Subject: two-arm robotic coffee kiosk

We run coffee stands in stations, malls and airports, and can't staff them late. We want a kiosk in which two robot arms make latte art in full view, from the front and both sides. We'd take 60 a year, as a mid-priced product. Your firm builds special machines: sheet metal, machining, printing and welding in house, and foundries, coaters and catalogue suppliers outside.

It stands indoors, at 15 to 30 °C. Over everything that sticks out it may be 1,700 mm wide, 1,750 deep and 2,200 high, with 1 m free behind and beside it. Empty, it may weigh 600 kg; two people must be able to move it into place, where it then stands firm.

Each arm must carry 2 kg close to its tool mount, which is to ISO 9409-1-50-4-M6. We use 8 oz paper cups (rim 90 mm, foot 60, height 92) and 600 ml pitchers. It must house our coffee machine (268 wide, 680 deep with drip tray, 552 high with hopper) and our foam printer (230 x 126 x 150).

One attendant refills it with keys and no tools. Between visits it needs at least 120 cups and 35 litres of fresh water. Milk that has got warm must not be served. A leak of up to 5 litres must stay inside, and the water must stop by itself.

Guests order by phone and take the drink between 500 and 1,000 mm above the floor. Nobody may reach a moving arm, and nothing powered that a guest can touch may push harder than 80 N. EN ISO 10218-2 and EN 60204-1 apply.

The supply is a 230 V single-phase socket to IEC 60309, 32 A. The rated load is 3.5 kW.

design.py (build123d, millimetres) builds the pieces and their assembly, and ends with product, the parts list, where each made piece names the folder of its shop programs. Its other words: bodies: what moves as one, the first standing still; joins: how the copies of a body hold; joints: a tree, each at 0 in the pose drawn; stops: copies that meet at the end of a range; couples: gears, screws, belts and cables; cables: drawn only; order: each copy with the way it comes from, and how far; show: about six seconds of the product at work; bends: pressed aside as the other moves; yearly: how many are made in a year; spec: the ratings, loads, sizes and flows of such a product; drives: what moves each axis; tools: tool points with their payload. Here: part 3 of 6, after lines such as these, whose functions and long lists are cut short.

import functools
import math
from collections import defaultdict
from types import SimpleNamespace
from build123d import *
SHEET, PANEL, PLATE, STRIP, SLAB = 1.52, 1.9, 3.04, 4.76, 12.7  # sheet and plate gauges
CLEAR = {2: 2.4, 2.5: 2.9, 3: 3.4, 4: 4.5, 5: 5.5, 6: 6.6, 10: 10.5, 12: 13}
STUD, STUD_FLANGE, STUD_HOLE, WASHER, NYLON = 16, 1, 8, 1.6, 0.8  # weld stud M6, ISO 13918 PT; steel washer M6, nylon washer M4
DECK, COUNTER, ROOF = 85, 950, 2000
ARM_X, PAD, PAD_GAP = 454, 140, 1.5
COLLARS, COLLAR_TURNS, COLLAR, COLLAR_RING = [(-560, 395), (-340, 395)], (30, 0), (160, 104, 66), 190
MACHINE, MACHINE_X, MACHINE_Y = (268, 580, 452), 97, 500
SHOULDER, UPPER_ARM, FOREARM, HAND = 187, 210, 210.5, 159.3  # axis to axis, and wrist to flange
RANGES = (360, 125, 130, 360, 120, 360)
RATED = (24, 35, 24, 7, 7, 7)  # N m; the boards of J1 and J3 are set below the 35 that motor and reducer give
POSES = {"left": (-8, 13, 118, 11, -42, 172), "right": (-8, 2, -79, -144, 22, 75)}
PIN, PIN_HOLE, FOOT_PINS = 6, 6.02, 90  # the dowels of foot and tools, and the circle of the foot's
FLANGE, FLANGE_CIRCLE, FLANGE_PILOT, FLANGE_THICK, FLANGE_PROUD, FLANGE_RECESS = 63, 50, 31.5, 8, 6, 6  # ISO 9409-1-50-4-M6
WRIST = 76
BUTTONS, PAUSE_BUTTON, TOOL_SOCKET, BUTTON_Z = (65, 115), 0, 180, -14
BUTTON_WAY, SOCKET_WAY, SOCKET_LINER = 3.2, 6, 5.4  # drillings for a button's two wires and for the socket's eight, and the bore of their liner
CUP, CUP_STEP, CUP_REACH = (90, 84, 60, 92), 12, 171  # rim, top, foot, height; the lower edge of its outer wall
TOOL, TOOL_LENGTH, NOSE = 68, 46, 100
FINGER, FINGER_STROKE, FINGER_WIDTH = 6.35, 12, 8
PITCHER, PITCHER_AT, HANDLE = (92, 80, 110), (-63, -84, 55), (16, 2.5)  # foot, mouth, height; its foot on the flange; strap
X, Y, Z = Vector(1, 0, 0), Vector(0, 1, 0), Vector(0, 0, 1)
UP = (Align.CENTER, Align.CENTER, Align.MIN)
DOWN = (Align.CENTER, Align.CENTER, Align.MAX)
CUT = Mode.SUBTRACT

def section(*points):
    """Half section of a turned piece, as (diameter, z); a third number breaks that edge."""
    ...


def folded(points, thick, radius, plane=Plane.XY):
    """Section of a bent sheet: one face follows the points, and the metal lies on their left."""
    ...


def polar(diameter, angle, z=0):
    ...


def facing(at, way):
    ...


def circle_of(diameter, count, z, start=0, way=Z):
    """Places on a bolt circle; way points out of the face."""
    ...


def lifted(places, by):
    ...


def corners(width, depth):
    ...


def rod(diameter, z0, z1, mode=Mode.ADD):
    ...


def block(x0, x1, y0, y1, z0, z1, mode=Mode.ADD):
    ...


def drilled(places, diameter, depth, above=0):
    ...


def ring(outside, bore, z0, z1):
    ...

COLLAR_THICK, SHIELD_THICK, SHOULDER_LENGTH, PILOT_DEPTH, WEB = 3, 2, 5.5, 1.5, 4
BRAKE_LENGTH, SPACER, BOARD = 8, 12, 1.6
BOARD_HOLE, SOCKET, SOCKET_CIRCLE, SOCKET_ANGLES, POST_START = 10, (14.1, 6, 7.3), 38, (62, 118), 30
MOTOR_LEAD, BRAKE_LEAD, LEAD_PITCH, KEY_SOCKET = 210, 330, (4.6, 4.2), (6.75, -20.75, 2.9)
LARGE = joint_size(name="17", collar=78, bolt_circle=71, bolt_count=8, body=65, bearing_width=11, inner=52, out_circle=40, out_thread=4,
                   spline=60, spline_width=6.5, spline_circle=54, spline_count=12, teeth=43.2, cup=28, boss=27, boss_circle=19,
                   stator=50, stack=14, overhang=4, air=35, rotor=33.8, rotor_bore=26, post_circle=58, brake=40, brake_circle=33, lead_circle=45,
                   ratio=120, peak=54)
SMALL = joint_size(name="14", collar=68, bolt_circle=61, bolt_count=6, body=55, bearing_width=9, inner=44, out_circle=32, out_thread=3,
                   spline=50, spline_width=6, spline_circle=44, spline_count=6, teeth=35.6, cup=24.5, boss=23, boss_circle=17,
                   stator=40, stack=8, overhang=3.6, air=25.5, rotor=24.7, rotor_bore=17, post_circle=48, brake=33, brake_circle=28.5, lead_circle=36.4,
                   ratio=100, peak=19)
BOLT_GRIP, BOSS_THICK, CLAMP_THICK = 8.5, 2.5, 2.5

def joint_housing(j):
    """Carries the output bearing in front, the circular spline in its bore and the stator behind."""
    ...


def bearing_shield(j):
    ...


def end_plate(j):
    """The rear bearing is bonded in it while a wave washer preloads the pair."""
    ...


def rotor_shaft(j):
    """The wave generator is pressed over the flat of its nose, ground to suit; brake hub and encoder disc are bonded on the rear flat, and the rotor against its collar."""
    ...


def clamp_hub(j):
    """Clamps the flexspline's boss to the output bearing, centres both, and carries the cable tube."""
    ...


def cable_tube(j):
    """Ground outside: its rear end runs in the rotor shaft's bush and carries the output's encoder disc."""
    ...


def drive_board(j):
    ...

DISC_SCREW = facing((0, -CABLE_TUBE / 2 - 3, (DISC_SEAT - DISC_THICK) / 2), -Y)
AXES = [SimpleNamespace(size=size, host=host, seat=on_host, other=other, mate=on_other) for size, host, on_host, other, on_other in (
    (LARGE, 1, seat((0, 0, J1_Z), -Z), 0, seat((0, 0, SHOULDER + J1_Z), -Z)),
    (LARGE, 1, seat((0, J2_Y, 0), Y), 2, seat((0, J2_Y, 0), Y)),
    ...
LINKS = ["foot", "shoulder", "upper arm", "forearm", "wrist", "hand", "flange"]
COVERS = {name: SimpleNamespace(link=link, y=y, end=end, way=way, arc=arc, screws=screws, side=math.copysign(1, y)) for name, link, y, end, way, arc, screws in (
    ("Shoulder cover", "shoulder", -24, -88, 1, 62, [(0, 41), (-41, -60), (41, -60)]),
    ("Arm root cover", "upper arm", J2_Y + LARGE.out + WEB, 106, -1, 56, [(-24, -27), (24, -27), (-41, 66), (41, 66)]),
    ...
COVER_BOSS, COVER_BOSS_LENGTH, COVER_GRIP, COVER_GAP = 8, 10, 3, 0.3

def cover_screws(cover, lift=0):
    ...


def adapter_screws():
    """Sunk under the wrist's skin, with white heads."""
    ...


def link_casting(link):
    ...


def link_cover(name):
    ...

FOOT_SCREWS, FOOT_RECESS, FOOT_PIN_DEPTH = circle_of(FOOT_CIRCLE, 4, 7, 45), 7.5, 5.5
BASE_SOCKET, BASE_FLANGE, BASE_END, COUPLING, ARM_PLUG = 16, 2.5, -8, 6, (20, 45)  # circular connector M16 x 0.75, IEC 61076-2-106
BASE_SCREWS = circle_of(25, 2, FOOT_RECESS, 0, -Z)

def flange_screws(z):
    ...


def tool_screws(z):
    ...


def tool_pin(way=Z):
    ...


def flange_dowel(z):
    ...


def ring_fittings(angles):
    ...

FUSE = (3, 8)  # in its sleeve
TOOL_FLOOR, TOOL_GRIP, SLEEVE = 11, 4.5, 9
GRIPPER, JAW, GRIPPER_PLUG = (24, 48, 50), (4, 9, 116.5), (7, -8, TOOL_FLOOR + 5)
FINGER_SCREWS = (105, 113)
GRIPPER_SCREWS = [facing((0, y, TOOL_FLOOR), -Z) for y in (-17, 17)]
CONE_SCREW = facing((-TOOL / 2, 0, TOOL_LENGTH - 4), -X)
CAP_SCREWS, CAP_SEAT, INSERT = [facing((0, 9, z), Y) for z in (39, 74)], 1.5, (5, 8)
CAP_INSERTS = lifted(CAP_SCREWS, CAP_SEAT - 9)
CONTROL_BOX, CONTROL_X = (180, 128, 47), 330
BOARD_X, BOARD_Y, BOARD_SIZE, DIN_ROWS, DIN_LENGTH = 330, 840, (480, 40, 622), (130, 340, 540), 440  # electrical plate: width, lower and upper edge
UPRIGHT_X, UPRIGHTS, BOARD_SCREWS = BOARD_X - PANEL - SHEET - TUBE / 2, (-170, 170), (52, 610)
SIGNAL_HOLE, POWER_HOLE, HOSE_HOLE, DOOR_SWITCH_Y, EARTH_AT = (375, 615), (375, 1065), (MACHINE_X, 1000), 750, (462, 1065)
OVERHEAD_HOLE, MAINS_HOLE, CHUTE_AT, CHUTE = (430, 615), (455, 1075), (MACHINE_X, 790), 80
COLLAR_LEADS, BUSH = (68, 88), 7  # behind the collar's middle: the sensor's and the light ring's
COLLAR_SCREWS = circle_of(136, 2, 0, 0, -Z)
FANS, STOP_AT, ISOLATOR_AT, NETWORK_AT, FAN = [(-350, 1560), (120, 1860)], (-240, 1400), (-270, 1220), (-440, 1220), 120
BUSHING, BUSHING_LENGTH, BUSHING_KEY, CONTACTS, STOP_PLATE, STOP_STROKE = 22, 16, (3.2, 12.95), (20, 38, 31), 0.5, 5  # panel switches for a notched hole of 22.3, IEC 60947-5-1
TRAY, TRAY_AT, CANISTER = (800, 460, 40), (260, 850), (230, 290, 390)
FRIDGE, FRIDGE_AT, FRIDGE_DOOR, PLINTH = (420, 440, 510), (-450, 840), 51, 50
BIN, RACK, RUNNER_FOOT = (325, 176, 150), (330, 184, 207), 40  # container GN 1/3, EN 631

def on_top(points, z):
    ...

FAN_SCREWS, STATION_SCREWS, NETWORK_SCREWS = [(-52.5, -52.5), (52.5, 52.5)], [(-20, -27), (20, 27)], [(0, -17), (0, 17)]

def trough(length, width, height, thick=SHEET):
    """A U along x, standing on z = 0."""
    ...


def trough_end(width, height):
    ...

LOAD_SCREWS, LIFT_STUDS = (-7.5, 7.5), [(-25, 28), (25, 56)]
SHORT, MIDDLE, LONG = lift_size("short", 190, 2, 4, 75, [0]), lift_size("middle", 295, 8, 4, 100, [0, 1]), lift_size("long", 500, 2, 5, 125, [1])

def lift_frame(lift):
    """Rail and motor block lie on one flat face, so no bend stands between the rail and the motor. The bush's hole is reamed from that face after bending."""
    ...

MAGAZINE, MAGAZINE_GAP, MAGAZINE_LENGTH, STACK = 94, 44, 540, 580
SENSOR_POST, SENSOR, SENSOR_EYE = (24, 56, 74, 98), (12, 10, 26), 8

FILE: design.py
OFFER = 9.5  # raised so far, the top rim is free and the second lies in the tongues
OFFER_EYE = COLLAR[2] + OFFER  # the lift stops when the top rim's edge meets the sensor's spot, whatever the stack's pitch
STRIPPER, TONGUES, TONGUE, TONGUE_BITE, TONGUE_SLIT = 1, 6, (6, 14), 1, 1.5  # a tongue's free length and width
TONGUE_TIP = CUP[0] / 2 - TONGUE_BITE


def make_magazine():
    """Rolled, and open toward -y for the lifter's arm."""
    with BuildPart() as shell:
        revolve(section((MAGAZINE, 0), (MAGAZINE + 2 * SHEET, 0), (MAGAZINE + 2 * SHEET, MAGAZINE_LENGTH), (MAGAZINE, MAGAZINE_LENGTH)).rotate(Axis.Z, MAGAZINE_GAP / 2 - 90),
                Axis.Z, 360 - MAGAZINE_GAP)
    return shell.part


def make_cup_lifter():
    with BuildPart() as disc:
        rod(76, 0, STRIP)
        drilled([Pos(0, y, STRIP) for y in LOAD_SCREWS], 4, STRIP)
    return disc.part


def make_cup_stack():
    rim, top, foot, height = CUP
    with BuildPart() as stack:
        revolve(section((0, 5), (foot - 2, 5), (foot - 2, 0), (foot, 0), (top, height - 3.5), (rim, height - 3.5), (rim, STACK, 1), (top - 0.6, STACK), (foot, STACK - height + 6), (0, STACK - height + 6)), Axis.Z)
    return stack.part


def make_cup_collar():
    foot, top, height = COLLAR
    width, near, far, tall = SENSOR_POST
    with BuildPart() as collar:
        revolve(section((MAGAZINE - 1, 0), (foot, 0), (foot, 6), (top + 8, height - 8), (top + 2, height - 8), (top + 2, height - STRIPPER), (MAGAZINE - 1, height - STRIPPER)), Axis.Z)
        with PolarLocations(TONGUE_TIP, TONGUES):  # the tongues fold down into these as a sleeve of cups goes in
            block(0, TONGUE[0], -TONGUE[1] / 2 - 1, TONGUE[1] / 2 + 1, height - STRIPPER - TONGUE[0], height, CUT)
        block(-width / 2, width / 2, near, far, 0, tall)
        block(55, foot / 2 - 1, -12, 12, 0, 36)
        block(-SENSOR[0] / 2 - 0.3, SENSOR[0] / 2 + 0.3, near, near + SENSOR[1], OFFER_EYE - SENSOR_EYE - 0.5, OFFER_EYE - SENSOR_EYE + SENSOR[2] + 0.5, CUT)
        drilled([facing((0, COLLAR_LEADS[0], 0), -Z)], 6, tall - 5)
        revolve(section((MAGAZINE + 5, 0), (124, 0), (124, 22), (MAGAZINE + 8, 46), (MAGAZINE + 5, 46)), Axis.Z, mode=CUT)
        drilled(COLLAR_SCREWS, 3.3, 12)
    return collar.part


def make_cup_stripper():
    """Six thin tongues, slit free to their roots, hold the second cup by its rim with about 2 N while the fingers lift the first off it."""
    length, width = TONGUE
    with BuildPart() as stripper:
        with BuildSketch():
            Circle(COLLAR[1] / 2 + 1)
            Circle((MAGAZINE - 1) / 2, mode=CUT)
            with PolarLocations(TONGUE_TIP, TONGUES):
                RectangleRounded(length, width, 1, align=(Align.MIN, Align.CENTER))
                with GridLocations(0, width + TONGUE_SLIT, 1, 2):
                    SlotOverall(2 * length, TONGUE_SLIT, mode=CUT)
        extrude(amount=STRIPPER)
    return stripper.part


def make_cup_sensor():
    """Its lens looks along -y."""
    with BuildPart() as sensor:
        Box(*SENSOR, align=(Align.CENTER, Align.MIN, Align.MAX))
        drilled([facing((0, 0, -SENSOR_EYE), -Y)], 5, 0.4)
    return sensor.part


def make_collar_light():
    return ring(COLLAR_RING, COLLAR[0] + 1, 0, 4)


# ---------------------------------------------------------------- bought appliances and fittings
HOSE_WELL = 10
DRIP_TRAY, SCREEN, CUP_GRID = (100, 38, 74), (176, 126, 370), (134, 94, 186)  # reach, bottom, top; width, height, centre
SPOUT_COVER = 292


def make_coffee_machine():
    """From the middle of its front, on the counter."""
    width, depth, height = MACHINE
    with BuildPart() as machine:
        block(-width / 2, width / 2, 0, depth, DRIP_TRAY[1], height - 10)
        fillet(machine.edges().filter_by(Axis.Y).group_by(Axis.Z)[-1], 10)
        block(-width / 2, width / 2, -DRIP_TRAY[0], 0, *DRIP_TRAY[1:])
        fillet(machine.edges().filter_by(Axis.Z).group_by(Axis.Y)[0], 12)
        block(-100, 100, -55, depth - 20, 0, DRIP_TRAY[1])
        drilled([facing((0, HOSE_HOLE[1] - MACHINE_Y, 0), -Z)], 70, HOSE_WELL)  # for its hoses
        drilled([facing((0, CHUTE_AT[1] - MACHINE_Y, 0), -Z)], CHUTE, 150)  # the grounds fall through it
        block(-102, 102, -12, 200, 240, height)
        block(-76, 76, 0, 18, DRIP_TRAY[2], 240, CUT)
        block(-24, 24, -34, 0, 240, 282)
        with Locations((-9, -22, 240), (9, -22, 240)):
            rod(9, -8, 0)
        block(8 - width / 2, width / 2 - 8, 8 - DRIP_TRAY[0], -4, DRIP_TRAY[2] - 2, DRIP_TRAY[2], CUT)
        for side in (-1, 1):  # the seams of its door and of the spout's cover
            block(side * 102, side * 103, 0, 1, DRIP_TRAY[2], 240, CUT)
            block(side * 48, side * 49, -12, -11, 240, SPOUT_COVER, CUT)
        block(-102, 102, -12, -11, SPOUT_COVER, SPOUT_COVER + 1, CUT)
    return machine.part


def make_machine_tube():
    """The milk tube's bow beside the screen, with its guide."""
    top, bend = 388, 26
    with BuildPart() as bow:
        with BuildLine(Plane.XZ.offset(2)):
            FilletPolyline((-102, top), (-104 - bend, top), (-104 - bend, top - 38), radius=bend)
        with BuildSketch(Plane((-102, -2, top), z_dir=-X)):
            Circle(1.8)
        sweep()
        block(-MACHINE[0] / 2, -102, -4.5, 0, top - 40, top - 37)
    return bow.part


def make_machine_catch():
    """The red catch on the left edge of its door."""
    with BuildPart() as catch:
        with Locations(facing((-102, -6, SPOUT_COVER + 8), -X)):
            rod(9, 0, 5)
        chamfer(catch.edges().sort_by(Axis.X)[0], 1)
    return catch.part


def make_machine_screen():
    with BuildPart() as screen:
        with Locations((0, -12, SCREEN[2])):
            Box(SCREEN[0], 1.5, SCREEN[1], align=(Align.CENTER, Align.MAX, Align.CENTER))
    return screen.part


def make_machine_grid():
    """The cup rest, folded up."""
    width, height, z = CUP_GRID
    with BuildPart() as grid:
        with BuildSketch(Plane.XZ.offset(-18)), Locations((0, z)):
            RectangleRounded(width, height, 8)
            RectangleRounded(width - 6, height - 6, 5, mode=CUT)
            with GridLocations(0, 10, 1, 8):
                Rectangle(width - 4, 2.4)
            Rectangle(2.4, height - 4)
            with Locations((0, -height / 2 - 9)):  # its hinge bars
                with GridLocations(0, 9, 1, 2):
                    Rectangle(width, 3)
                with Locations((6 - width / 2, 3), (width / 2 - 6, 3)):
                    Rectangle(3, 18)
            with Locations((0, 8)):
                Circle(23)
                Circle(20.5, mode=CUT)
                Rectangle(44, 2.4)
        extrude(amount=3)
    return grid.part


def make_machine_grate():
    with BuildPart() as grate:
        with BuildSketch(Plane.XY.offset(DRIP_TRAY[2] - 2)), Locations((0, 2 - DRIP_TRAY[0] / 2)):
            Rectangle(MACHINE[0] - 17, DRIP_TRAY[0] - 13)
            with GridLocations(122, 10, 2, 8):
                Rectangle(112, 4, mode=CUT)
            with Locations((0, 20)):  # under the spout
                Circle(14)
                Circle(9, mode=CUT)
        extrude(amount=2)
    return grate.part


def make_machine_hopper():
    with BuildPart() as hopper:
        with Locations((0, 380, MACHINE[2] - 10)):
            Box(220, 200, 110, align=UP)
        fillet(hopper.edges().filter_by(Axis.Z), 20)
    return hopper.part


def make_downlight():
    with BuildPart() as light:
        revolve(section((38, -2), (76, -2, 1), (76, 0), (55.6, 0), (55.6, 45, 2), (0, 45), (0, 20), (38, 20)), Axis.Z)
    return light.part


def make_downlight_clip():
    """Two sprung wings, which press the ceiling onto the bezel."""
    with BuildPart() as clip:
        for side in (-1, 1):
            extrude(folded([(side * 46, PANEL - 0.2), (side * 36, PANEL - 0.2), (side * 27.8, 14), (side * 27.8, 24)][::side], 0.5, 1, Plane.XZ), 6, both=True)
    return clip.part


def make_downlight_lens():
    with BuildPart() as lens:
        revolve(section((36, -2), (38, -2), (38, 20), (0, 20), (0, 14), (20, 14)), Axis.Z)
    return lens.part


def make_refrigerator():
    with BuildPart() as fridge:
        Box(*FRIDGE, align=UP)
        fillet(fridge.edges().filter_by(Axis.Z), 10)
        with BuildSketch(Plane.YZ.offset(FRIDGE_DOOR - 6 - FRIDGE[0] / 2)):  # the door's gap
            Rectangle(2 * FRIDGE[1], 3 * FRIDGE[2])
            with Locations((0, FRIDGE[2] / 2)):
                Rectangle(FRIDGE[1] - 16, FRIDGE[2] - 16, mode=CUT)
        extrude(amount=6, mode=CUT)
    return fridge.part


def make_fridge_stand():
    """Stands upside down, and lifts the refrigerator's door over the side rail."""
    return trough(FRIDGE[0] - FRIDGE_DOOR, FRIDGE[1], PLINTH, PANEL)


def make_bin_runner():
    length, width, height = RACK
    with BuildPart() as runner:
        extrude(folded([(width / 2 - RUNNER_FOOT, 0), (width / 2, 0), (width / 2, height)], SHEET, 2, Plane.YZ), length / 2, both=True)
    return runner.part


def make_grounds_bin():
    length, width, height = BIN
    with BuildPart() as pan:
        with BuildSketch(Plane.XY.offset(height)):
            RectangleRounded(length, width, 16)
        extrude(amount=-2)
        for wall, mode in ((0, Mode.ADD), (0.8, CUT)):
            with BuildSketch(Plane.XY.offset(height)):
                RectangleRounded(length - 24 - 2 * wall, width - 24 - 2 * wall, 25 - wall)
            extrude(amount=wall - height, taper=2, mode=mode)
    return pan.part


NECK, NECK_Y, NECK_TOP, CAP_THREAD = 60, 90, CANISTER[2] - 10, 18  # thread DIN 61


def make_canister():
    width, depth, height = CANISTER
    with BuildPart() as canister:
        Box(width, depth, height - 40, align=UP)
        fillet(canister.edges(), 20)
        with Locations((0, NECK_Y, 0)):
            rod(NECK, height - 45, NECK_TOP)
        block(-14, 14, -110, 30, height - 45, height)
        block(-14, 14, -90, 10, height - 40, height - 16, CUT)
    return canister.part


def make_canister_cap():
    """Its ring nut turns round the insert, so that it stays on its hoses and its lead while the can is changed."""
    # Hose tails, dip hose and float aren't drawn
    with BuildPart() as cap:
        revolve(section((0, 0), (NECK, 0), (NECK, -CAP_THREAD, 1), (NECK + 10, -CAP_THREAD), (NECK + 10, 5, 1.5), (0, 5)), Axis.Z)
    return cap.part


def make_leak_tray():
    return trough(*TRAY)


def make_leak_tray_end():
    return trough_end(*TRAY[1:])


WET_UNITS, WET_SCREWS = {"Water pump": (130, 330), "Water filter": (-30, 330), "Rinse valve": (-150, 330), "Leak sensor": (50, 60)}, (-34, 34)
WET_GAP, WET_PORTS = 8, 46  # from the panel to a unit's body, and from its screws up to its ports
WET_HOLES = [facing((x + across, 0, z), Y) for x, z in WET_UNITS.values() for across in WET_SCREWS]


def make_wet_panel():
    with BuildPart() as panel:
        extrude(folded([(-50, 0), (0, 0), (0, 480)], PLATE, 3.2, Plane.YZ), 210, both=True)
        drilled(WET_HOLES, 3, PLATE)
    return panel.part


def wet_unit(diameter, length, head):
    """A round unit that stands upright before its mounting plate; z out of the panel."""
    with BuildPart() as unit:
        block(-42, 42, -20, 20, 0, 3)
        block(-head / 2, head / 2, -20, 20, 3, 12)
        with Locations(Pos(0, 0, WET_GAP + diameter / 2) * Rot(-90, 0, 0)):
            rod(diameter, 30 - length, 30)
            rod(head, 30, 62)
        drilled([Pos(x, 0, 3) for x in WET_SCREWS], CLEAR[3], 3)
    return unit.part


PUMP, PUMP_PORT = (52, 120, 56), (13.16, 1.337, 9)  # body, length, head; thread G1/4, ISO 228, with its pitch and length
PUMP_INLET = Plane((PUMP[2] / 2, WET_PORTS, WET_GAP + PUMP[0] / 2), x_dir=Y, z_dir=X).location
TEE, TEE_ARM, TEE_HEXAGON = 15, 20, (17, 6)  # its body; from its middle to each end; across flats and height


def make_water_pump():
    thread, _, length = PUMP_PORT
    with BuildPart() as pump:
        add(wet_unit(*PUMP))
        drilled([PUMP_INLET], thread, length + 3)
    return pump.part


def make_suction_tee():
    """Joins the dip hoses of both fresh cans at the pump's inlet, so that their levels fall together."""
    thread, _, length = PUMP_PORT
    with BuildPart() as tee:
        with BuildSketch():
            RegularPolygon(TEE_HEXAGON[0] / 2, 6, major_radius=False)
        extrude(amount=TEE_HEXAGON[1])
        rod(thread, -length, 0)
        rod(TEE, 0, 2 * TEE_ARM)
        with Locations(facing(Z * TEE_ARM, X)):
            rod(TEE - 1, 0, TEE_ARM)
    return tee.part


def make_water_filter():
    return wet_unit(58, 270, 56)


def make_rinse_valve():
    return wet_unit(32, 44, 26)


LEAK_SENSOR, ELECTRODES = (40, 30, 24), (3, 20, 1)  # its body; their diameter, spacing and gap over the panel's foot


def make_leak_sensor():
    """Water in the tray bridges its two electrodes; z out of the panel."""
    (width, height, depth), (diameter, spacing, gap) = LEAK_SENSOR, ELECTRODES
    with BuildPart() as sensor:
        block(-42, 42, -height / 2, height / 2, 0, 3)
        Box(width, height, depth, align=UP)
        with Locations(*[facing((side * spacing / 2, 0, depth / 2), -Y) for side in (-1, 1)]):
            rod(diameter, 0, WET_UNITS["Leak sensor"][1] - PLATE - gap)
        drilled([Pos(x, 0, 3) for x in WET_SCREWS], CLEAR[3], 3)
    return sensor.part


BOARD_HOLES = [facing((0, y, z), X) for y in UPRIGHTS for z in BOARD_SCREWS]
DIN_HOLES = [facing((0, y, z), X) for y in (10 - DIN_LENGTH / 2, DIN_LENGTH / 2 - 10) for z in DIN_ROWS]


def make_electrical_plate():
    width, bottom, top = BOARD_SIZE
    with BuildPart() as plate:
        block(-PANEL, 0, -width / 2, width / 2, bottom, top)
        fillet(plate.edges().filter_by(Axis.X), 5)
        drilled(BOARD_HOLES, 5.5, PANEL)
        drilled(DIN_HOLES, 3.3, PANEL)
    return plate.part


BOX_BACK, BOX_FRONT, BOX_WIDTH, BOX_HEIGHT, BOX_LIP = -PANEL - SHEET, 150, 516, 665, 35
LID_SCREWS, LID_STRAP = [(y, z) for y in (-190, 0, 190) for z in (26, BOX_HEIGHT - 26)], 215


def make_switch_box():
    """With its ends and its screwed lid it shuts the switchgear off from those who refill the kiosk, and from their water."""
    outline = [(BOX_FRONT, BOX_HEIGHT - BOX_LIP), (BOX_FRONT, BOX_HEIGHT), (BOX_BACK, BOX_HEIGHT), (BOX_BACK, 0), (BOX_FRONT, 0), (BOX_FRONT, BOX_LIP)]
    with BuildPart() as box:
        extrude(folded(outline, SHEET, 2, Plane.XZ), BOX_WIDTH / 2, both=True)
        drilled(lifted(BOARD_HOLES + DIN_HOLES, -PANEL), 7, SHEET)
        drilled([facing((BOX_FRONT, y, z), X) for y, z in LID_SCREWS], 3.3, SHEET)
        drilled([Pos(x - BOARD_X, y - BOARD_Y, z) for (x, y), z in ((SIGNAL_HOLE, SHEET), (POWER_HOLE, SHEET), (OVERHEAD_HOLE, BOX_HEIGHT))], 50, SHEET)
        drilled([Pos(MAINS_HOLE[0] - BOARD_X, MAINS_HOLE[1] - BOARD_Y, BOX_HEIGHT)], 20, SHEET)
    return box.part


def make_switch_box_end():
    """Its slots let the warm air through, and no finger."""
    with BuildPart() as end:
        with BuildSketch(), Locations(((BOX_BACK + BOX_FRONT) / 2, BOX_HEIGHT / 2)):
            RectangleRounded(BOX_FRONT - BOX_BACK, BOX_HEIGHT, 2 + SHEET)
            with GridLocations(0, BOX_HEIGHT - 200, 1, 2), GridLocations(0, 10, 1, 9):
                SlotOverall(100, 4, mode=CUT)
        extrude(amount=SHEET)
    return end.part


def make_switch_box_lid():
    with BuildPart() as lid:
        with BuildSketch(), Locations((0, BOX_HEIGHT / 2)):
            RectangleRounded(BOX_WIDTH + 2 * SHEET, BOX_HEIGHT - 6, 5)
        extrude(amount=SHEET)
        drilled(on_top(LID_SCREWS, SHEET), 5.5, SHEET)
    return lid.part


def make_din_rail():
    """Top hat rail 35 x 7.5, EN 60715."""
    with BuildPart() as rail:
        block(-DIN_LENGTH / 2, DIN_LENGTH / 2, -13.5, 13.5, 0, 7.5)
        block(-DIN_LENGTH / 2, DIN_LENGTH / 2, -17.5, 17.5, 6.5, 7.5)
        block(-DIN_LENGTH / 2, DIN_LENGTH / 2, -12.5, 12.5, 1, 7.5, CUT)
        drilled([Pos(x, 0, 1) for x in (10 - DIN_LENGTH / 2, DIN_LENGTH / 2 - 10)], 5, 1)
    return rail.part


# Units on the rails: width, height, depth, row, and the places of their copies along it.
DIN_UNITS = {
    "Residual current breaker": (36, 85, 70, 2, [182]), "Circuit breaker": (18, 85, 70, 2, [153, 134, 115, 96]), "Appliance contactor": (36, 85, 70, 2, [68]),
    "Drive contactor": (45, 80, 85, 2, [26, -24]), "Safety relay": (23, 100, 115, 2, [-59, -83, -107]), "Terminal strip": (100, 50, 45, 2, [-170]),
    "Arm supply": (86, 125, 128, 1, [150, 50]), "Control supply": (63, 125, 113, 1, [-45]), "Arm breaker": (18, 85, 70, 1, [-88, -108]), "Computer": (60, 140, 110, 1, [-150]),
    "Input output controller": (150, 90, 60, 0, [120]), "Stepper driver": (34, 118, 76, 0, [22, -18, -58, -98, -138]),
    "Pump relay": (16, 80, 70, 0, [-168]), "Valve relay": (16, 80, 70, 0, [-186])}


def din_unit(name):
    width, height, depth = DIN_UNITS[name][:3]
    with BuildPart() as unit:
        block(-width / 2, width / 2, -height / 2, height / 2, 4, 0.7 * depth)
        block(-width / 2, width / 2, -0.3 * height, 0.3 * height, 0.7 * depth, depth)
        block(-width / 2, width / 2, -17.5, 17.5, 4, 7.5, CUT)
    return unit.part


def make_control_box():
    width, depth, height = CONTROL_BOX
    with BuildPart() as box:
        Box(width, depth, height, align=UP)
        fillet(box.edges().filter_by(Axis.X).group_by(Axis.Z)[-1], 6)
        block(-106, 106, -40, 40, 0, 2)
        drilled(on_top([(-98, 0), (98, 0)], 2), CLEAR[3], 2)
    return box.part


def make_door_switch():
    with BuildPart() as switch:
        block(-8, 56, -15, 15, 0, 3)
        block(10, 56, -15, 15, 3, 26)
        drilled(on_top([(0, -10), (0, 10)], 3), CLEAR[3], 3)
    return switch.part


def make_switch_magnet():
    with BuildPart() as magnet:
        Box(20, 30, 4, align=UP)
    return magnet.part


def make_fan():
    with BuildPart() as fan:
        with BuildSketch():
            RectangleRounded(FAN, FAN, 6)
            Circle(57, mode=CUT)
            Circle(22)
            with PolarLocations(39, 7):
                Rectangle(40, 14, rotation=20)
            with Locations(*corners(105, 105)):
                Circle(2.15, mode=CUT)
        extrude(amount=25)
    return fan.part


STATION, GLAND_Z = 53, 13.5


def station():
    with BuildPart() as box:
        block(-34, 34, -34, 34, 0, STATION)
        fillet(box.edges().filter_by(Axis.Z), 6)
        rod(27, 0, 2.5, CUT)  # knock-out for the cable
        screws = [Pos(-x, y, 2.5) for x, y in STATION_SCREWS]
        drilled(screws, CLEAR[4], 2.5)
        drilled(screws, 9, 0, STATION)  # they lie under the lid, which isn't drawn apart
    return box.part


def make_stop_button():
    with BuildPart() as button:
        revolve(section((0, STATION), (29.5, STATION), (29.5, STATION + 20), (40, STATION + 20, 1), (40, STATION + 39, 4), (0, STATION + 39)), Axis.Z)
    return button.part


def bushing():
    """The keyed, threaded body of a panel switch."""
    rod(BUSHING, -BUSHING_LENGTH, 0)
    block(0.1 - BUSHING_KEY[0] / 2, BUSHING_KEY[0] / 2 - 0.1, 0, BUSHING_KEY[1] - 0.2, -1.2, 0)


def make_side_stop():
    with BuildPart() as body:
        revolve(section((0, 0), (60, 0), (60, STOP_PLATE), (29.5, STOP_PLATE), (29.5, 11, 1), (21, 11), (21, 22), (24, 22), (24, 24), (0, 24)), Axis.Z)
        bushing()
    return body.part


def make_side_stop_head():
    with BuildPart() as head:
        revolve(section((0, 24 + STOP_STROKE), (24.2, 24 + STOP_STROKE), (24.2, 22), (21.2, 22), (21.2, 20), (40, 20, 1), (40, 39, 4), (0, 39)), Axis.Z)
    return head.part


def make_reset_switch():
    with BuildPart() as body:
        revolve(section((0, 0), (30, 0), (30, 9, 1), (19, 9), (19, 14, 0.5), (0, 14)), Axis.Z)
        bushing()
        block(-1.15, 1.15, -3.9, 3.9, 0, 14, CUT)
    return body.part


def make_switch_nut():
    with BuildPart() as nut:
        with BuildSketch():
            RegularPolygon(13.5, 6, major_radius=False)
            Circle(BUSHING / 2, mode=CUT)
        extrude(amount=-6)
    return nut.part


def make_contact_block():
    with BuildPart() as contacts, Locations((0, 0, -BUSHING_LENGTH)):
        Box(*CONTACTS, align=DOWN)
    return contacts.part


def make_isolator_handle():
    with BuildPart() as handle:
        rod(44, STATION, STATION + 6)
        block(-6, 6, -22, 22, STATION + 6, STATION + 24)
    return handle.part


def make_isolator_gland():
    with BuildPart() as gland:
        with BuildSketch(Plane.XZ.offset(34)), Locations((0, GLAND_Z)):
            RegularPolygon(12, 6, major_radius=False)
            Circle(6.5, mode=CUT)
        extrude(amount=26)
    return gland.part


def make_panel_grommet():
    with BuildPart() as grommet:
        revolve(section((15, 2, 0.4), (25, 2, 0.8), (25, 0), (20, 0), (20, -SHEET - 2, 0.8), (15, -SHEET - 2, 0.4)), Axis.Z)
    return grommet.part


def make_network_socket():
    with BuildPart() as socket:
        with BuildSketch():
            RectangleRounded(28, 46, 4)
        extrude(amount=2.5)
        rod(19.6, -30, 0)
        block(-5.9, 5.9, -4, 4, -12, 2.5, CUT)  # RJ45, IEC 60603-7
        drilled(on_top(NETWORK_SCREWS, 2.5), CLEAR[4], 2.5)
    return socket.part


def make_mains_plug():
    """IEC 60309, 32 A, lying on the floor."""
    with BuildPart() as plug:
        revolve(section((0, 0), (24, 0), (40, 30), (56, 50), (56, 105), (0, 105)), Axis.Z)
        revolve(section((50, 105), (56, 105), (56, 150), (50, 150)), Axis.Z)
        with Locations(*circle_of(25, 3, 105)):
            rod(6, 0, 42)
    return plug.part


LUG_END = (-26.5, 0, 2.8)
EARTH_STUD, EARTH_SEAT = 18, (14, 2)


def make_earth_stud():
    """The whole eye of the lug bears on its wide, plated flange."""
    with BuildPart() as stud:
        revolve(section((0, 0), (EARTH_SEAT[0], 0), (*EARTH_SEAT, 0.25), (6, EARTH_SEAT[1]), (6, EARTH_STUD, 0.6), (0, EARTH_STUD)), Axis.Z)
    return stud.part


def make_earth_lug():
    with BuildPart() as lug:
        rod(12, 0, 1)
        block(-14, 0, -2.5, 2.5, 0, 1)
        with Locations(facing(LUG_END, X)):
            rod(6.7, 0, 13.5)
        rod(6.4, 0, 1, CUT)
    return lug.part


def make_cable_bush():
    with BuildPart() as bush:
        revolve(section((4.6, PLATE), (BUSH, PLATE, 0.4), (BUSH, 0), (BUSH + 3, 0), (BUSH + 3, -1.5, 0.4), (4.6, -1.5, 0.4)), Axis.Z)
    return bush.part


def make_grommet():
    with BuildPart() as grommet:
        revolve(section((44, 2, 0.8), (56, 2, 0.8), (56, 0), (50, 0), (50, -6, 0.8), (44, -6, 0.8)), Axis.Z)
    return grommet.part


# ---------------------------------------------------------------- the pieces that come in several sizes
def make_lift_frame_short():
    return lift_frame(SHORT)


def make_lift_frame_middle():
    return lift_frame(MIDDLE)


def make_lift_frame_long():
    return lift_frame(LONG)


def make_shoulder_casting():
    return link_casting("shoulder")


def make_upper_arm_casting():
    return link_casting("upper arm")


def make_forearm_casting():
    return link_casting("forearm")


def make_wrist_casting():
    return link_casting("wrist")


def make_hand_casting():
    return link_casting("hand")


def make_shoulder_cover():
    return link_cover("Shoulder cover")


def make_arm_root_cover():
    return link_cover("Arm root cover")


def make_elbow_cover():
    return link_cover("Elbow cover")


def make_forearm_cover():
    return link_cover("Forearm cover")


def make_wrist_cover():
    return link_cover("Wrist cover")


def make_hand_cover():
    return link_cover("Hand cover")

def make_joint_housing_17():
    return joint_housing(LARGE)


def make_bearing_shield_17():
    return bearing_shield(LARGE)


def make_end_plate_17():
    return end_plate(LARGE)


def make_rotor_shaft_17():
    return rotor_shaft(LARGE)


def make_clamp_hub_17():
    return clamp_hub(LARGE)


def make_cable_tube_17():
    return cable_tube(LARGE)


def make_drive_board_17():
    return drive_board(LARGE)


def make_joint_housing_14():
    return joint_housing(SMALL)


def make_bearing_shield_14():
    return bearing_shield(SMALL)


def make_end_plate_14():
    return end_plate(SMALL)


def make_rotor_shaft_14():
    return rotor_shaft(SMALL)


def make_clamp_hub_14():
    return clamp_hub(SMALL)


def make_cable_tube_14():
    return cable_tube(SMALL)


def make_drive_board_14():
    return drive_board(SMALL)


# ---------------------------------------------------------------- where each copy stands, what it moves with, and the order of work
PLACES, BODIES, JOINS, ORDER = defaultdict(list), defaultdict(list, frame=[]), [], []
JOINTS, COUPLES, DRIVES, STOPS, CABLES, TOOLS = [], [], [], [], [], []
HERE = Location()
SUPPLY, CAN, WIRE = ("red plastic", "black plastic"), ("blue plastic", "white plastic"), 1.1  # 48 V and return; CAN high and low; 0.34 mm2 in thin ETFE
BUS, TOOL_BUS = 4 * SUPPLY + CAN, SUPPLY + CAN
PHASES = ("yellow silicone", "green silicone", "blue silicone")


def along(frame, way):
    return tuple((frame * Pos(Vector(way))).position - frame.position)


def point(frame, at=(0, 0, 0)):
    return tuple((frame * Pos(Vector(at))).position)


def put(piece, place, body="frame"):
    PLACES[piece].append(place)
    BODIES[body].append(f"{piece}-{len(PLACES[piece])}")
    return BODIES[body][-1]


def bring(steps, copies, *moves, frame=HERE, **more):
    """One step of the assembly; moves lead from the copies' place outward."""
    moves = [Vector(along(frame, move)) for move in moves]
    way = {"path": [tuple(m) for m in moves]} if len(moves) > 1 else {"from": tuple(moves[0].normalized()), "travel": moves[0].length} if moves else {}
    steps.append({"put": copies, **way, **more})


def fit(steps, piece, place, *moves, body="frame", frame=HERE, **joins):
    """Puts a copy in, and joins it: weld=[...], glue=[...] and so on."""
    copy = put(piece, frame * place, body)
    bring(steps, [copy], *moves, frame=frame)
    JOINS.extend([copy, other, how] for how, others in joins.items() for other in others)
    return copy


def screws(steps, piece, places, *further, body="frame", frame=HERE, travel=25):
    sets = defaultdict(list)
    for place in places:
        sets[tuple(round(v, 4) for v in along(frame * place, Z))].append(put(piece, frame * place, body))
    for way, copies in sets.items():
        bring(steps, copies, Vector(way) * travel, *further)


def nuts(steps, place, *further, washer="Washer", body="frame"):
    """A washer and a nut on a weld stud."""
    screws(steps, washer, [place], *further, body=body, travel=20)
    screws(steps, "Nut", [place * Pos(0, 0, WASHER)], *further, body=body, travel=20)


def poured(steps, piece, place, *others, body="frame"):
    """Sealant or resin, which sticks to what it lies between."""
    copy = put(piece, place, body)
    bring(steps, [copy], in_place="poured")
    JOINS.extend([copy, other, "glue"] for other in others)


def group(steps, name, own, *moves, frame=HERE, **more):
    steps.append({"group": name, "steps": own})
    bring(steps, ["@" + name], *moves, frame=frame, **more)


def cable(diameter, finish, *spots):
    CABLES.append({"d": diameter, "finish": finish, "through": [[body, point(frame, at), along(frame, Vector(way).normalized())] for body, frame, at, way in spots]})


def cores(diameter, finishes, *spots, splay=1, fused=()):
    """Single wires that lie side by side along one way, eight in a ring and the rest inside it, and splay out to their terminals. The first may start at a fuse instead."""
    ways = [Vector(along(frame, Vector(way).normalized())) for _, frame, _, way in spots]
    sides = [Plane((0, 0, 0), z_dir=ways[0]).x_dir]
    for a, b in zip(ways, ways[1:]):
        sides.append(sides[-1] - (a + b) * (sides[-1].dot(b) / (1 + a.dot(b))))
    for k, finish in enumerate(finishes):
        layer = min(len(finishes), 8) if k < 8 else len(finishes) - 8
        shift = polar(diameter * (3 if layer == 8 else 1 / math.sin(math.pi / layer)), 360 * k / layer)
        own = [(body, HERE, Vector(point(frame, at)) + (side * shift.X + way.cross(side) * shift.Y) * wide, way)
               for (body, frame, at, _), way, side, wide in zip(spots, ways, sides, [splay, *[1] * (len(spots) - 2), splay])]
        cable(diameter, finish, *(fused if fused and k == 0 else own[:1]), *own[1:])


def routed(diameter, finish, start, *legs):
    """A cable or hose in straight runs. Each leg is the order of the axes and the point to reach; a short jog goes with the next run."""
    corners, here = [Vector(start)], list(Vector(start))
    for axes, goal in zip(legs[::2], legs[1::2]):
        for k in map("xyz".index, axes):
            here[k] = tuple(goal)[k]
            if (Vector(here) - corners[-1]).length > (3.5 if len(corners) == 1 else 7) * diameter:
                corners.append(Vector(here))
    if (Vector(here) - corners[-1]).length > 3.5 * diameter:
        corners.append(Vector(here))
    corners[-1] = Vector(here)
    rounded(diameter, finish, corners)


def waste_hose(diameter, start, high, low, *spots):
    """Straight down to high, an even fall over the spots to low, and straight down to the last of them."""
    plan = [Vector(*tuple(spot)[:2]) for spot in (start, *spots)]
    runs = [(b - a).length for a, b in zip(plan, plan[1:])]
    falling = [at + Z * (high - (high - low) * sum(runs[:k]) / sum(runs)) for k, at in enumerate(plan)]
    rounded(diameter, "grey plastic", [Vector(start), *falling, Vector(spots[-1])])


def rounded(diameter, finish, corners):
    """A cable or hose from corner to corner, with a bend at each."""
    ways = [(b - a).normalized() for a, b in zip(corners, corners[1:])]
    spots = [(corners[0], ways[0])]
    for corner, a, b in zip(corners[1:], ways, ways[1:]):
        reach = 3.4 * diameter * math.tan(math.radians(a.get_angle(b) / 2))
        spots += [(corner - a * reach, a), (corner + b * reach, b)] if reach > 1 else [(corner, (a + b).normalized())]
    cable(diameter, finish, *[("frame", HERE, at, way) for at, way in spots + [(corners[-1], ways[-1])]])


def earth_point(steps, base, place, body="frame", hanging=True, way_out=()):
    """A stud of its own, masked from the coat, with lug, plain washer, spring washer and nut. Gives the body and the place where the wire leaves."""
    if hanging:
        place = Plane(place.position, x_dir=Z, z_dir=Plane(place).z_dir).location
    face = place * Pos(0, 0, EARTH_SEAT[1])
    fit(steps, "Earth stud", HERE, Z * 25, body=body, frame=place, weld=[base])
    fit(steps, "Earth lug", HERE, Z * 20, body=body, frame=face)
    screws(steps, "Washer", [face * Pos(0, 0, 1)], *way_out, body=body, travel=20)
    nuts(steps, face * Pos(0, 0, 1 + WASHER), *way_out, washer="Spring washer", body=body)
    return body, Vector(point(face, LUG_END))


def bond(loose, fixed, slack=90):
    """An earth strap that hangs in a loop between two studs."""
    (body, start), (_, end) = loose, fixed
    across = Vector(end.X - start.X, end.Y - start.Y)
    low = min(start.Z, end.Z) - slack
    cable(4, "#9ab820 plastic", (body, HERE, start, -Z), (body, HERE, (start.X, start.Y, low), -Z),
          ("frame", HERE, Vector(start.X, start.Y, low - across.length / 2) + across / 2, across), ("frame", HERE, (end.X, end.Y, low), Z), ("frame", HERE, end, Z))


# ---------------------------------------------------------------- an arm
def link_frames(side):
    q, frames = POSES[side], [Pos(ARM_X if side == "right" else -ARM_X, 0, COUNTER)]
    for step in (Pos(0, 0, SHOULDER) * Rot(0, 0, q[0]), Rot(0, q[1], 0), Pos(0, 0, UPPER_ARM) * Rot(0, q[2], 0),
                 Pos(0, 0, FOREARM) * Rot(0, 0, q[3]), Rot(0, q[4], 0), Pos(0, 0, HAND) * Rot(0, 0, q[5])):
        frames.append(frames[-1] * step)
    return frames


def socket_place(j, k):
    return Plane(polar(SOCKET_CIRCLE, SOCKET_ANGLES[k], j.board - BOARD), x_dir=polar(2, SOCKET_ANGLES[k] + 90), z_dir=-Z).location


FUSE_AT = socket_place(SMALL, 1) * Plane((0, (SOCKET[1] + FUSE[0]) / 2, SOCKET[2] - FUSE[0] / 2), x_dir=Z, z_dir=X).location  # beside the last plug; x points off the board


def build_joint(steps, side, number, frames, bodies):
    """One cartridge: built on the bench, pushed into its link and screwed down. Motor and rear bearing are bonded with retaining compound."""
    axis, name = AXES[number - 1], f"{side} J{number}"
    j, n, own, output, shaft = axis.size, " " + axis.size.name, [], [], []
    fixed = dict(body=bodies[axis.host], frame=frames[axis.host] * axis.seat)
    turned = dict(body=bodies[axis.other], frame=frames[axis.other] * axis.mate)
    spun = dict(body=name + " rotor", frame=fixed["frame"])
    front, back = Z * 70, Z * -90

    housing = fit(own, "Joint housing" + n, HERE, **fixed)
    stack, heads = put("Stator" + n, fixed["frame"], fixed["body"]), put("Windings" + n, fixed["frame"], fixed["body"])
    bring(own, [stack, heads], back, frame=fixed["frame"])
    fit(own, "Bearing shield" + n, HERE, front, **fixed)
    fit(own, "Circular spline" + n, HERE, front, **fixed)
    screws(own, "Cap screw M3x12", j.spline_screws(j.spline_front), **fixed, travel=45)

    spindle = fit(shaft, "Rotor shaft" + n, HERE, **spun)
    fit(shaft, "Tube bush", Pos(0, 0, j.shaft_back), back, **spun, press=[spindle])
    magnets = fit(shaft, "Rotor" + n, HERE, back, **spun, glue=[spindle])
    races = []
    for z, way in ((j.front_ball, front), (j.back_ball, back)):
        inner, outer = put("Ball bearing inner ring", spun["frame"] * Pos(0, 0, z), spun["body"]), put("Ball bearing outer ring", fixed["frame"] * Pos(0, 0, z), fixed["body"])
        bring(shaft, [inner, outer], way, frame=fixed["frame"])
        JOINS.append([inner, spindle, "press"])
        races.append(outer)
    group(own, name + " shaft", shaft, back, frame=fixed["frame"])
    fit(own, "Preload washer", Pos(0, 0, j.back_ball), back, **fixed)
    plate = fit(own, "End plate" + n, HERE, back, **fixed, glue=races[1:])
    fit(own, "Lead sleeve", j.lead_hole[0], back, **fixed, glue=[plate])
    screws(own, "Spacer", j.posts(j.plate_back), **fixed)
    wave = fit(own, "Wave generator" + n, HERE, front, **spun, press=[spindle])
    coil, disc = put("Brake" + n, fixed["frame"], fixed["body"]), put("Brake disc" + n, spun["frame"], spun["body"])
    bring(own, [coil, disc], back, frame=fixed["frame"])
    screws(own, "Cap screw M2x10", j.brake_screws(j.brake_back + 1.5), **fixed)
    fit(own, "Motor encoder ring", Pos(0, 0, j.shaft_back), back, **spun, glue=[spindle])

    rings = [put("Output bearing outer ring" + n, fixed["frame"], fixed["body"]), put("Output bearing inner ring" + n, turned["frame"], turned["body"])]
    bring(output, rings)
    fit(output, "Dowel", j.dowel(j.out - 5)[0], Z * 20, **turned, press=rings[1:])  # while the inner ring's bare back lies on the anvil
    fit(output, "Friction shim" + n, HERE, back, **turned)
    cup = fit(output, "Flexspline" + n, HERE, back, **turned)
    hub = fit(output, "Clamp hub" + n, HERE, back, **turned)
    screws(output, "Cap screw M3x10", j.boss_screws(COLLAR_THICK - BOSS_THICK - CLAMP_THICK), **turned, travel=40)
    sleeve = fit(output, "Cable tube" + n, HERE, back, **turned, glue=[hub])
    fit(output, "Cable liner" + n, HERE, back, **turned, glue=[sleeve])
    group(own, name + " output", output, Z * 100, frame=fixed["frame"])

    board = fit(own, "Drive board" + n, Pos(0, 0, j.board) * Rot(0, 180, 0), back, **fixed)
    screws(own, "Cap screw M3x6", j.posts(j.board - BOARD), **fixed)
    sockets = [fit(own, "Bus socket", socket_place(j, k), back, **fixed, solder=[board]) for k in (0, 1)]
    tube_end = dict(body=turned["body"], frame=fixed["frame"] * Pos(0, 0, j.tube_back))
    fit(own, "Output encoder ring", HERE, back, **tube_end)
    screws(own, "Set screw M2x3", [DISC_SCREW], **tube_end, travel=40)
    JOINS.extend([[stack, housing, "glue"], [disc, spindle, "glue"]])

    if number == 6:
        fit(own, "Tool fuse", FUSE_AT, back, **fixed, glue=sockets[1:])
    group(steps, name, own, Z * 100, frame=fixed["frame"])
    screws(steps, "Cap screw M3x16", j.bolts(BOLT_GRIP), **fixed)
    fit(steps, "Seam seal" + n, HERE, Z * 30, **fixed, press=[housing])

    pivot, way = point(frames[number]), along(frames[number], Z if number in (1, 4, 6) else Y)
    reach, now = RANGES[number - 1], POSES[side][number - 1]
    JOINTS.append({"name": name, "type": "hinge", "on": bodies[number - 1], "moves": bodies[number], "at": pivot, "axis": way, "range": [-reach - now, reach - now]})
    JOINTS.append({"name": name + " rotor", "type": "hinge", "on": fixed["body"], "moves": spun["body"], "at": pivot, "axis": way})
    COUPLES.append({"follows": name + " rotor", "drive": name, "ratio": j.ratio if axis.host == number else -j.ratio, "between": [wave, cup], "unit": True})
    DRIVES.append({"joint": name, "by": [stack, magnets], "rated": RATED[number - 1], "peak": j.peak, "speed": 180, "brake": True})

    here = fixed["body"], fixed["frame"]
    for k, finish in zip((-1, 0, 1), PHASES):
        hole, across = polar(j.lead_circle - 1.5 + 2 * abs(k) - 1.2, MOTOR_LEAD), polar(2, MOTOR_LEAD + 90) * k
        cable(WIRE, finish, (*here, hole + across * 2 + Z * (j.stack_back - j.overhang), -Z - across * 1.2), (*here, hole + across * 0.6 + Z * (j.plate_back + 1.5), -Z),
              (*here, hole + across * 0.6 + Z * j.plate_back, -Z), (*here, polar(j.lead_circle + 1, MOTOR_LEAD, j.board) + across * LEAD_PITCH[0], -Z))
    for k, finish in zip((-0.5, 0.5), SUPPLY):
        across = polar(2, BRAKE_LEAD + 90) * k * LEAD_PITCH[1]
        cable(1, finish, (*here, polar(j.brake - 0.2, BRAKE_LEAD, j.plate_back - 3) + across, polar(2, BRAKE_LEAD)),
              (*here, polar(j.brake + 9, BRAKE_LEAD, j.plate_back - 7.5) + across, -Z), (*here, polar(j.brake + 9, BRAKE_LEAD, j.board) + across, -Z))


def bolt_on(steps, number, frames, bodies):
    """The screws that draw a link onto a joint's output."""
    axis = AXES[number - 1]
    j = axis.size
    screws(steps, f"Cap screw M{j.out_thread}x10", j.outputs(j.out + WEB), body=bodies[axis.other], frame=frames[axis.other] * axis.mate)


def harness(frames, bodies):
    """48 V on four pairs and CAN on one run from the base socket through each joint's tube, board to board; the crimped contacts go into their plugs once the wires are through."""
    def on(k, at, way):
        return bodies[k], frames[k], at, way

    def plug(number, k, way):
        axis = AXES[number - 1]
        return bodies[axis.host], frames[axis.host] * axis.seat, polar(SOCKET_CIRCLE, SOCKET_ANGLES[k], axis.size.board - BOARD - SOCKET[2]), Z * way

    def through(number, k, loop=6.5):
        """From socket k over the board into the tube, and out of the output's face."""
        axis = AXES[number - 1]
        host, top = (bodies[axis.host], frames[axis.host] * axis.seat), axis.size.board - BOARD - SOCKET[2]
        over = [(*host, polar(circle, SOCKET_ANGLES[k], top - loop), -polar(2, SOCKET_ANGLES[k])) for circle in (SOCKET_CIRCLE - 2 * loop, 2 * loop)]
        return [plug(number, k, -1), *over, (*host, (0, 0, top), Z),
                (bodies[axis.other], frames[axis.other] * axis.mate, (0, 0, axis.size.out - 1), Z)]

    def back(spots):
        return [(body, frame, at, -Vector(way)) for body, frame, at, way in spots[::-1]]

    for spots in (
            [on(0, (0, 0, FOOT_RECESS + WEB - 1), Z), *back(through(1, 0))],
            [plug(1, 1, -1), on(1, (0, -40, -52), (0, -1, 2)), on(1, (6, -47, -27), Z), plug(2, 0, 1)],
            [*through(2, 1), on(2, (0, 64, 11), Z), on(2, (0, 62, 56), (0, -1, 5)), on(2, (0, 32, 94), (0, -2, 1)), on(2, (0, -30, 120), (0, -3, 2)),
             on(2, (0, -59, 160), (0, -1, 6)), on(2, (0, -61, 199), Z), *back(through(3, 0))],
            [plug(3, 1, -1), on(3, (-6, 48.8, 26), Z), on(3, (-2, 39.5, 36.3), (0, -3, 1)), on(3, (5, 26, 44), (0, -2, 1)), plug(4, 0, 1)],
            [*through(4, 1), on(4, (0, 0, -59), Z), on(4, (0, 10, -49.5), Y), on(4, (-3, 38, -44), (0, 2, 1)), on(4, (-6, 52, -27), Z), plug(5, 0, 1)],
            [*through(5, 1), on(5, (0, -46, 11), Z), on(5, (0, -45.5, 38), Z), on(5, (-3, -36, 48.5), (0, 6, 1)), on(5, (-6, -27, 50), (0, 8, 1)), plug(6, 0, 1)]):
        cores(WIRE, BUS, *spots)
    def to_socket(start, level):
        """One of the two bundles that lie one over the other in the socket's drilling."""
        return [on(6, polar(circle, TOOL_SOCKET, BUTTON_Z + level * SOCKET_LINER / 4), polar(2, TOOL_SOCKET)) for circle in (start, 40, WRIST - 14)]

    def from_fuse(end):
        fuse, reach = (bodies[5], frames[5] * AXES[5].seat * FUSE_AT), end * FUSE[1] / 2
        return [(*fuse, (0, 0, reach), Z * end), (*fuse, (3.6, 0, reach + 3.6 * end), X), (*fuse, (7.2, 1.2, reach), (0, 1, -2 * end))]

    cable(WIRE, SUPPLY[0], *from_fuse(1), (bodies[5], frames[5] * AXES[5].seat * socket_place(SMALL, 1), (0, 1.5, SOCKET[2]), -Z))
    cores(WIRE, TOOL_BUS, *through(6, 1, 5.5), *to_socket(13, -1), fused=from_fuse(-1))
    if "left" in bodies[6]:  # the gripper's lead hangs on the socket's pins
        cores(WIRE, TOOL_BUS, *back(to_socket(9.5, 1)), on(6, (0, 0, GRIPPER_PLUG[1]), Z))
    host, inside, face = (bodies[5], frames[5] * AXES[5].seat), (bodies[6], frames[6] * AXES[5].mate), SMALL.board - BOARD - KEY_SOCKET[2]
    for k, angle in enumerate((*BUTTONS, PAUSE_BUTTON)):  # the ring's buttons
        start, lane = Vector(KEY_SOCKET[0], KEY_SOCKET[1] + k - 1.5, face), polar(4, angle)
        entry = (AXES[5].mate.inverse() * Pos(lane)).position
        cores(0.6, ("white silicone", "black silicone"), (*host, start, -Z), (*host, (start.X / 2, start.Y / 2, face - 7 - k), (-start.X, -start.Y, 0)), (*inside, (entry.X, entry.Y, SMALL.tube_back - 1), Z),
              on(6, lane + Z * (BUTTON_Z - 4), Z), on(6, polar(12, angle, BUTTON_Z), lane), on(6, polar(WRIST - 14, angle, BUTTON_Z), lane), splay=4)


def build_cup_tool(steps, frame, body):
    on, own = dict(body=body, frame=frame), []
    base = fit(own, "Tool base", HERE, **on)
    sides = {"near finger": 1, "far finger": -1}
    jaws = [put("Gripper jaw", frame * Pos(0, way * JAW[1] / 2, 0), name) for name, way in sides.items()]
    gripper = put("Gripper", frame, body)
    bring(own, [gripper, *jaws], Z * 60, frame=frame)
    screws(own, "Cap screw M3x12", [p * Pos(0, 0, TOOL_FLOOR - 5) for p in GRIPPER_SCREWS], **on)
    fit(own, "Tool dowel", lifted(tool_pin(), -PIN)[0], Z * -20, **on, glue=[base])
    fit(own, "Gripper plug", HERE, Z * -30, **on, press=[gripper])
    group(steps, "cup tool", own, Z * 20, frame=frame)
    screws(steps, "Cap screw M6x12", tool_screws(TOOL_GRIP), **on, travel=70)
    fit(steps, "Tool cone", HERE, Z * 90, **on)
    screws(steps, "Set screw", [CONE_SCREW * Pos(0, 0, -0.2)], **on)
    fingers = []
    for name, way in sides.items():
        fingers.append(fit(steps, "Cup finger", Plane((way * FINGER / 2, 0, 0), x_dir=Z, z_dir=X * -way).location, X * 20, body=name, frame=frame))
        screws(steps, "Cap screw M3x10", [facing((-FINGER / 2 - JAW[0], way * JAW[1] / 2, z), -X) for z in FINGER_SCREWS], body=name, frame=frame)
        JOINTS.append({"name": name, "type": "slide", "on": body, "moves": name, "at": point(frame, (0, 0, NOSE)), "axis": along(frame, Y * way), "range": [0, FINGER_STROKE]})
    COUPLES.append({"follows": "far finger", "drive": "near finger", "ratio": 1, "between": jaws[::-1], "unit": True})
    DRIVES.append({"joint": "near finger", "by": [gripper, jaws[0]], "rated": 30, "peak": 30, "speed": 40, "brake": False})
    # The arm's 2 kg are rated near the flange, where this point lies; the cup, 0.3 kg when full, hangs at CUP_REACH
    TOOLS.append({"on": base, "at": point(frame, (0, 0, TOOL_LENGTH)), "payload_kg": 2})
    return fingers


def build_pitcher_tool(steps, frame, body):
    on, own = dict(body=body, frame=frame), []
    holder = fit(own, "Pitcher holder", HERE, **on)
    for place in tool_screws(0):
        fit(own, "Holder sleeve", place, Z * -20, **on, glue=[holder])
    fit(own, "Tool dowel", lifted(tool_pin(), -PIN)[0], Z * -20, **on, glue=[holder])
    for place in CAP_INSERTS:
        fit(own, "Threaded insert", place, Y * 40, **on, press=[holder])
    group(steps, "pitcher tool", own, Z * 20, frame=frame)
    screws(steps, "Cap screw M6x12", tool_screws(TOOL_GRIP), **on, travel=90)
    fit(steps, "Pitcher", Plane(PITCHER_AT, x_dir=-Z, z_dir=X).location, Y * 3, Z * 100, **on)
    fit(steps, "Holder cap", HERE, Y * 30, **on)
    screws(steps, "Cap screw M4x16", CAP_SCREWS, **on)
    # Rated near the flange as on the other arm; the pitcher, 0.55 kg with its milk, hangs beside this point
    TOOLS.append({"on": holder, "at": point(frame, (0, 0, TOOL_LENGTH)), "payload_kg": 2})


LINK_COPIES, FRAMES = {}, {side: link_frames(side) for side in POSES}


def build_arm(side):
    frames, bodies = FRAMES[side], ["frame", *(f"{side} {link}" for link in LINKS[1:])]
    arm, forearm, wrist, hand = [], [], [], []

    def link(steps, k, piece, *moves):
        LINK_COPIES[side, k] = fit(steps, piece, HERE, *moves, body=bodies[k], frame=frames[k])

    link(arm, 1, "Shoulder casting")
    for number in (1, 2):
        build_joint(arm, side, number, frames, bodies)
    foot = []
    link(foot, 0, "Foot")
    fit(foot, "Light ring", HERE, Z * 20, frame=frames[0], glue=[LINK_COPIES[side, 0]])
    group(arm, side + " foot", foot, Z * -40)
    bolt_on(arm, 1, frames, bodies)
    fit(arm, "Base socket", HERE, Z * -30, frame=frames[0])
    screws(arm, "Cap screw M3x6", lifted(BASE_SCREWS, BASE_FLANGE), frame=frames[0])
    link(arm, 2, "Upper arm casting", Y * 160)
    bolt_on(arm, 2, frames, bodies)

    link(forearm, 3, "Forearm casting")
    for number in (3, 4):
        build_joint(forearm, side, number, frames, bodies)
    adapter = dict(body=bodies[4], frame=frames[4] * AXES[3].mate)
    spigot = fit(forearm, "Wrist adapter", HERE, Z * 20, **adapter)
    fit(forearm, "Adapter liner", HERE, Z * 20, **adapter, glue=[spigot])
    bolt_on(forearm, 4, frames, bodies)
    group(arm, side + " forearm", forearm, Y * 160, frame=frames[3])
    bolt_on(arm, 3, frames, bodies)

    link(wrist, 4, "Wrist casting")
    build_joint(wrist, side, 5, frames, bodies)
    group(arm, side + " wrist", wrist, Z * 40, frame=frames[4])
    screws(arm, "Sunk screw M4x20", adapter_screws(), body=bodies[4], frame=frames[4])

    link(hand, 5, "Hand casting")
    build_joint(hand, side, 6, frames, bodies)
    on = dict(body=bodies[6], frame=frames[6])
    link(hand, 6, "Flange ring", Z * 30)
    bolt_on(hand, 6, frames, bodies)
    fit(hand, "Socket liner", HERE, Z * 25, body=bodies[6], frame=frames[6] * ring_fittings([TOOL_SOCKET])[0], glue=[LINK_COPIES[side, 6]])
    for piece, angles in (("Ring button", BUTTONS), ("Pause button", [PAUSE_BUTTON]), ("Tool socket", [TOOL_SOCKET])):
        for place in ring_fittings(angles):
            fit(hand, piece, HERE, Z * 15, body=bodies[6], frame=frames[6] * place, glue=[LINK_COPIES[side, 6]])
    screws(hand, "Socket cap", ring_fittings([TOOL_SOCKET]), **on)
    fit(hand, "Dowel", flange_dowel(-FLANGE_THICK - 4)[0], Z * 20, **on, press=[LINK_COPIES[side, 6]])
    fit(hand, "Tool flange", HERE, Z * 20, **on)
    screws(hand, "Cap screw M3x8", flange_screws(-5), **on)
    group(arm, side + " hand", hand, Y * -130, frame=frames[5])
    bolt_on(arm, 5, frames, bodies)

    for name, cover in COVERS.items():
        k = LINKS.index(cover.link)
        fit(arm, name, HERE, Y * 45 * cover.side, body=bodies[k], frame=frames[k])
        screws(arm, "Cover screw", cover_screws(cover, COVER_GRIP), body=bodies[k], frame=frames[k], travel=40)
    tool = (build_cup_tool if side == "left" else build_pitcher_tool)(arm, frames[6], bodies[6])
    for place in circle_of(FOOT_PINS, 2, -PLATE - SLAB):
        fit(ORDER, "Foot dowel", place, Z * 40, Y * -600, frame=frames[0], press=[arm_plates[side]])
    pad = fit(ORDER, "Arm pad", frames[0] * Pos(0, 0, -PLATE), Z * 20, Y * -500)
    poured(ORDER, "Pad seal", frames[0] * Pos(0, 0, -PLATE), pad, counter)
    group(ORDER, side + " arm", arm, Z * 30, Y * -700)
    for place in FOOT_SCREWS:
        screws(ORDER, "Cap screw M6x20", [place], Vector(place.position.X, place.position.Y), Y * -600, frame=frames[0], travel=28)
    screws(ORDER, "Arm plug", [facing((0, 0, BASE_END + COUPLING), -Z)], Y * -600, frame=frames[0], travel=80)
    harness(frames, bodies)
    return tool
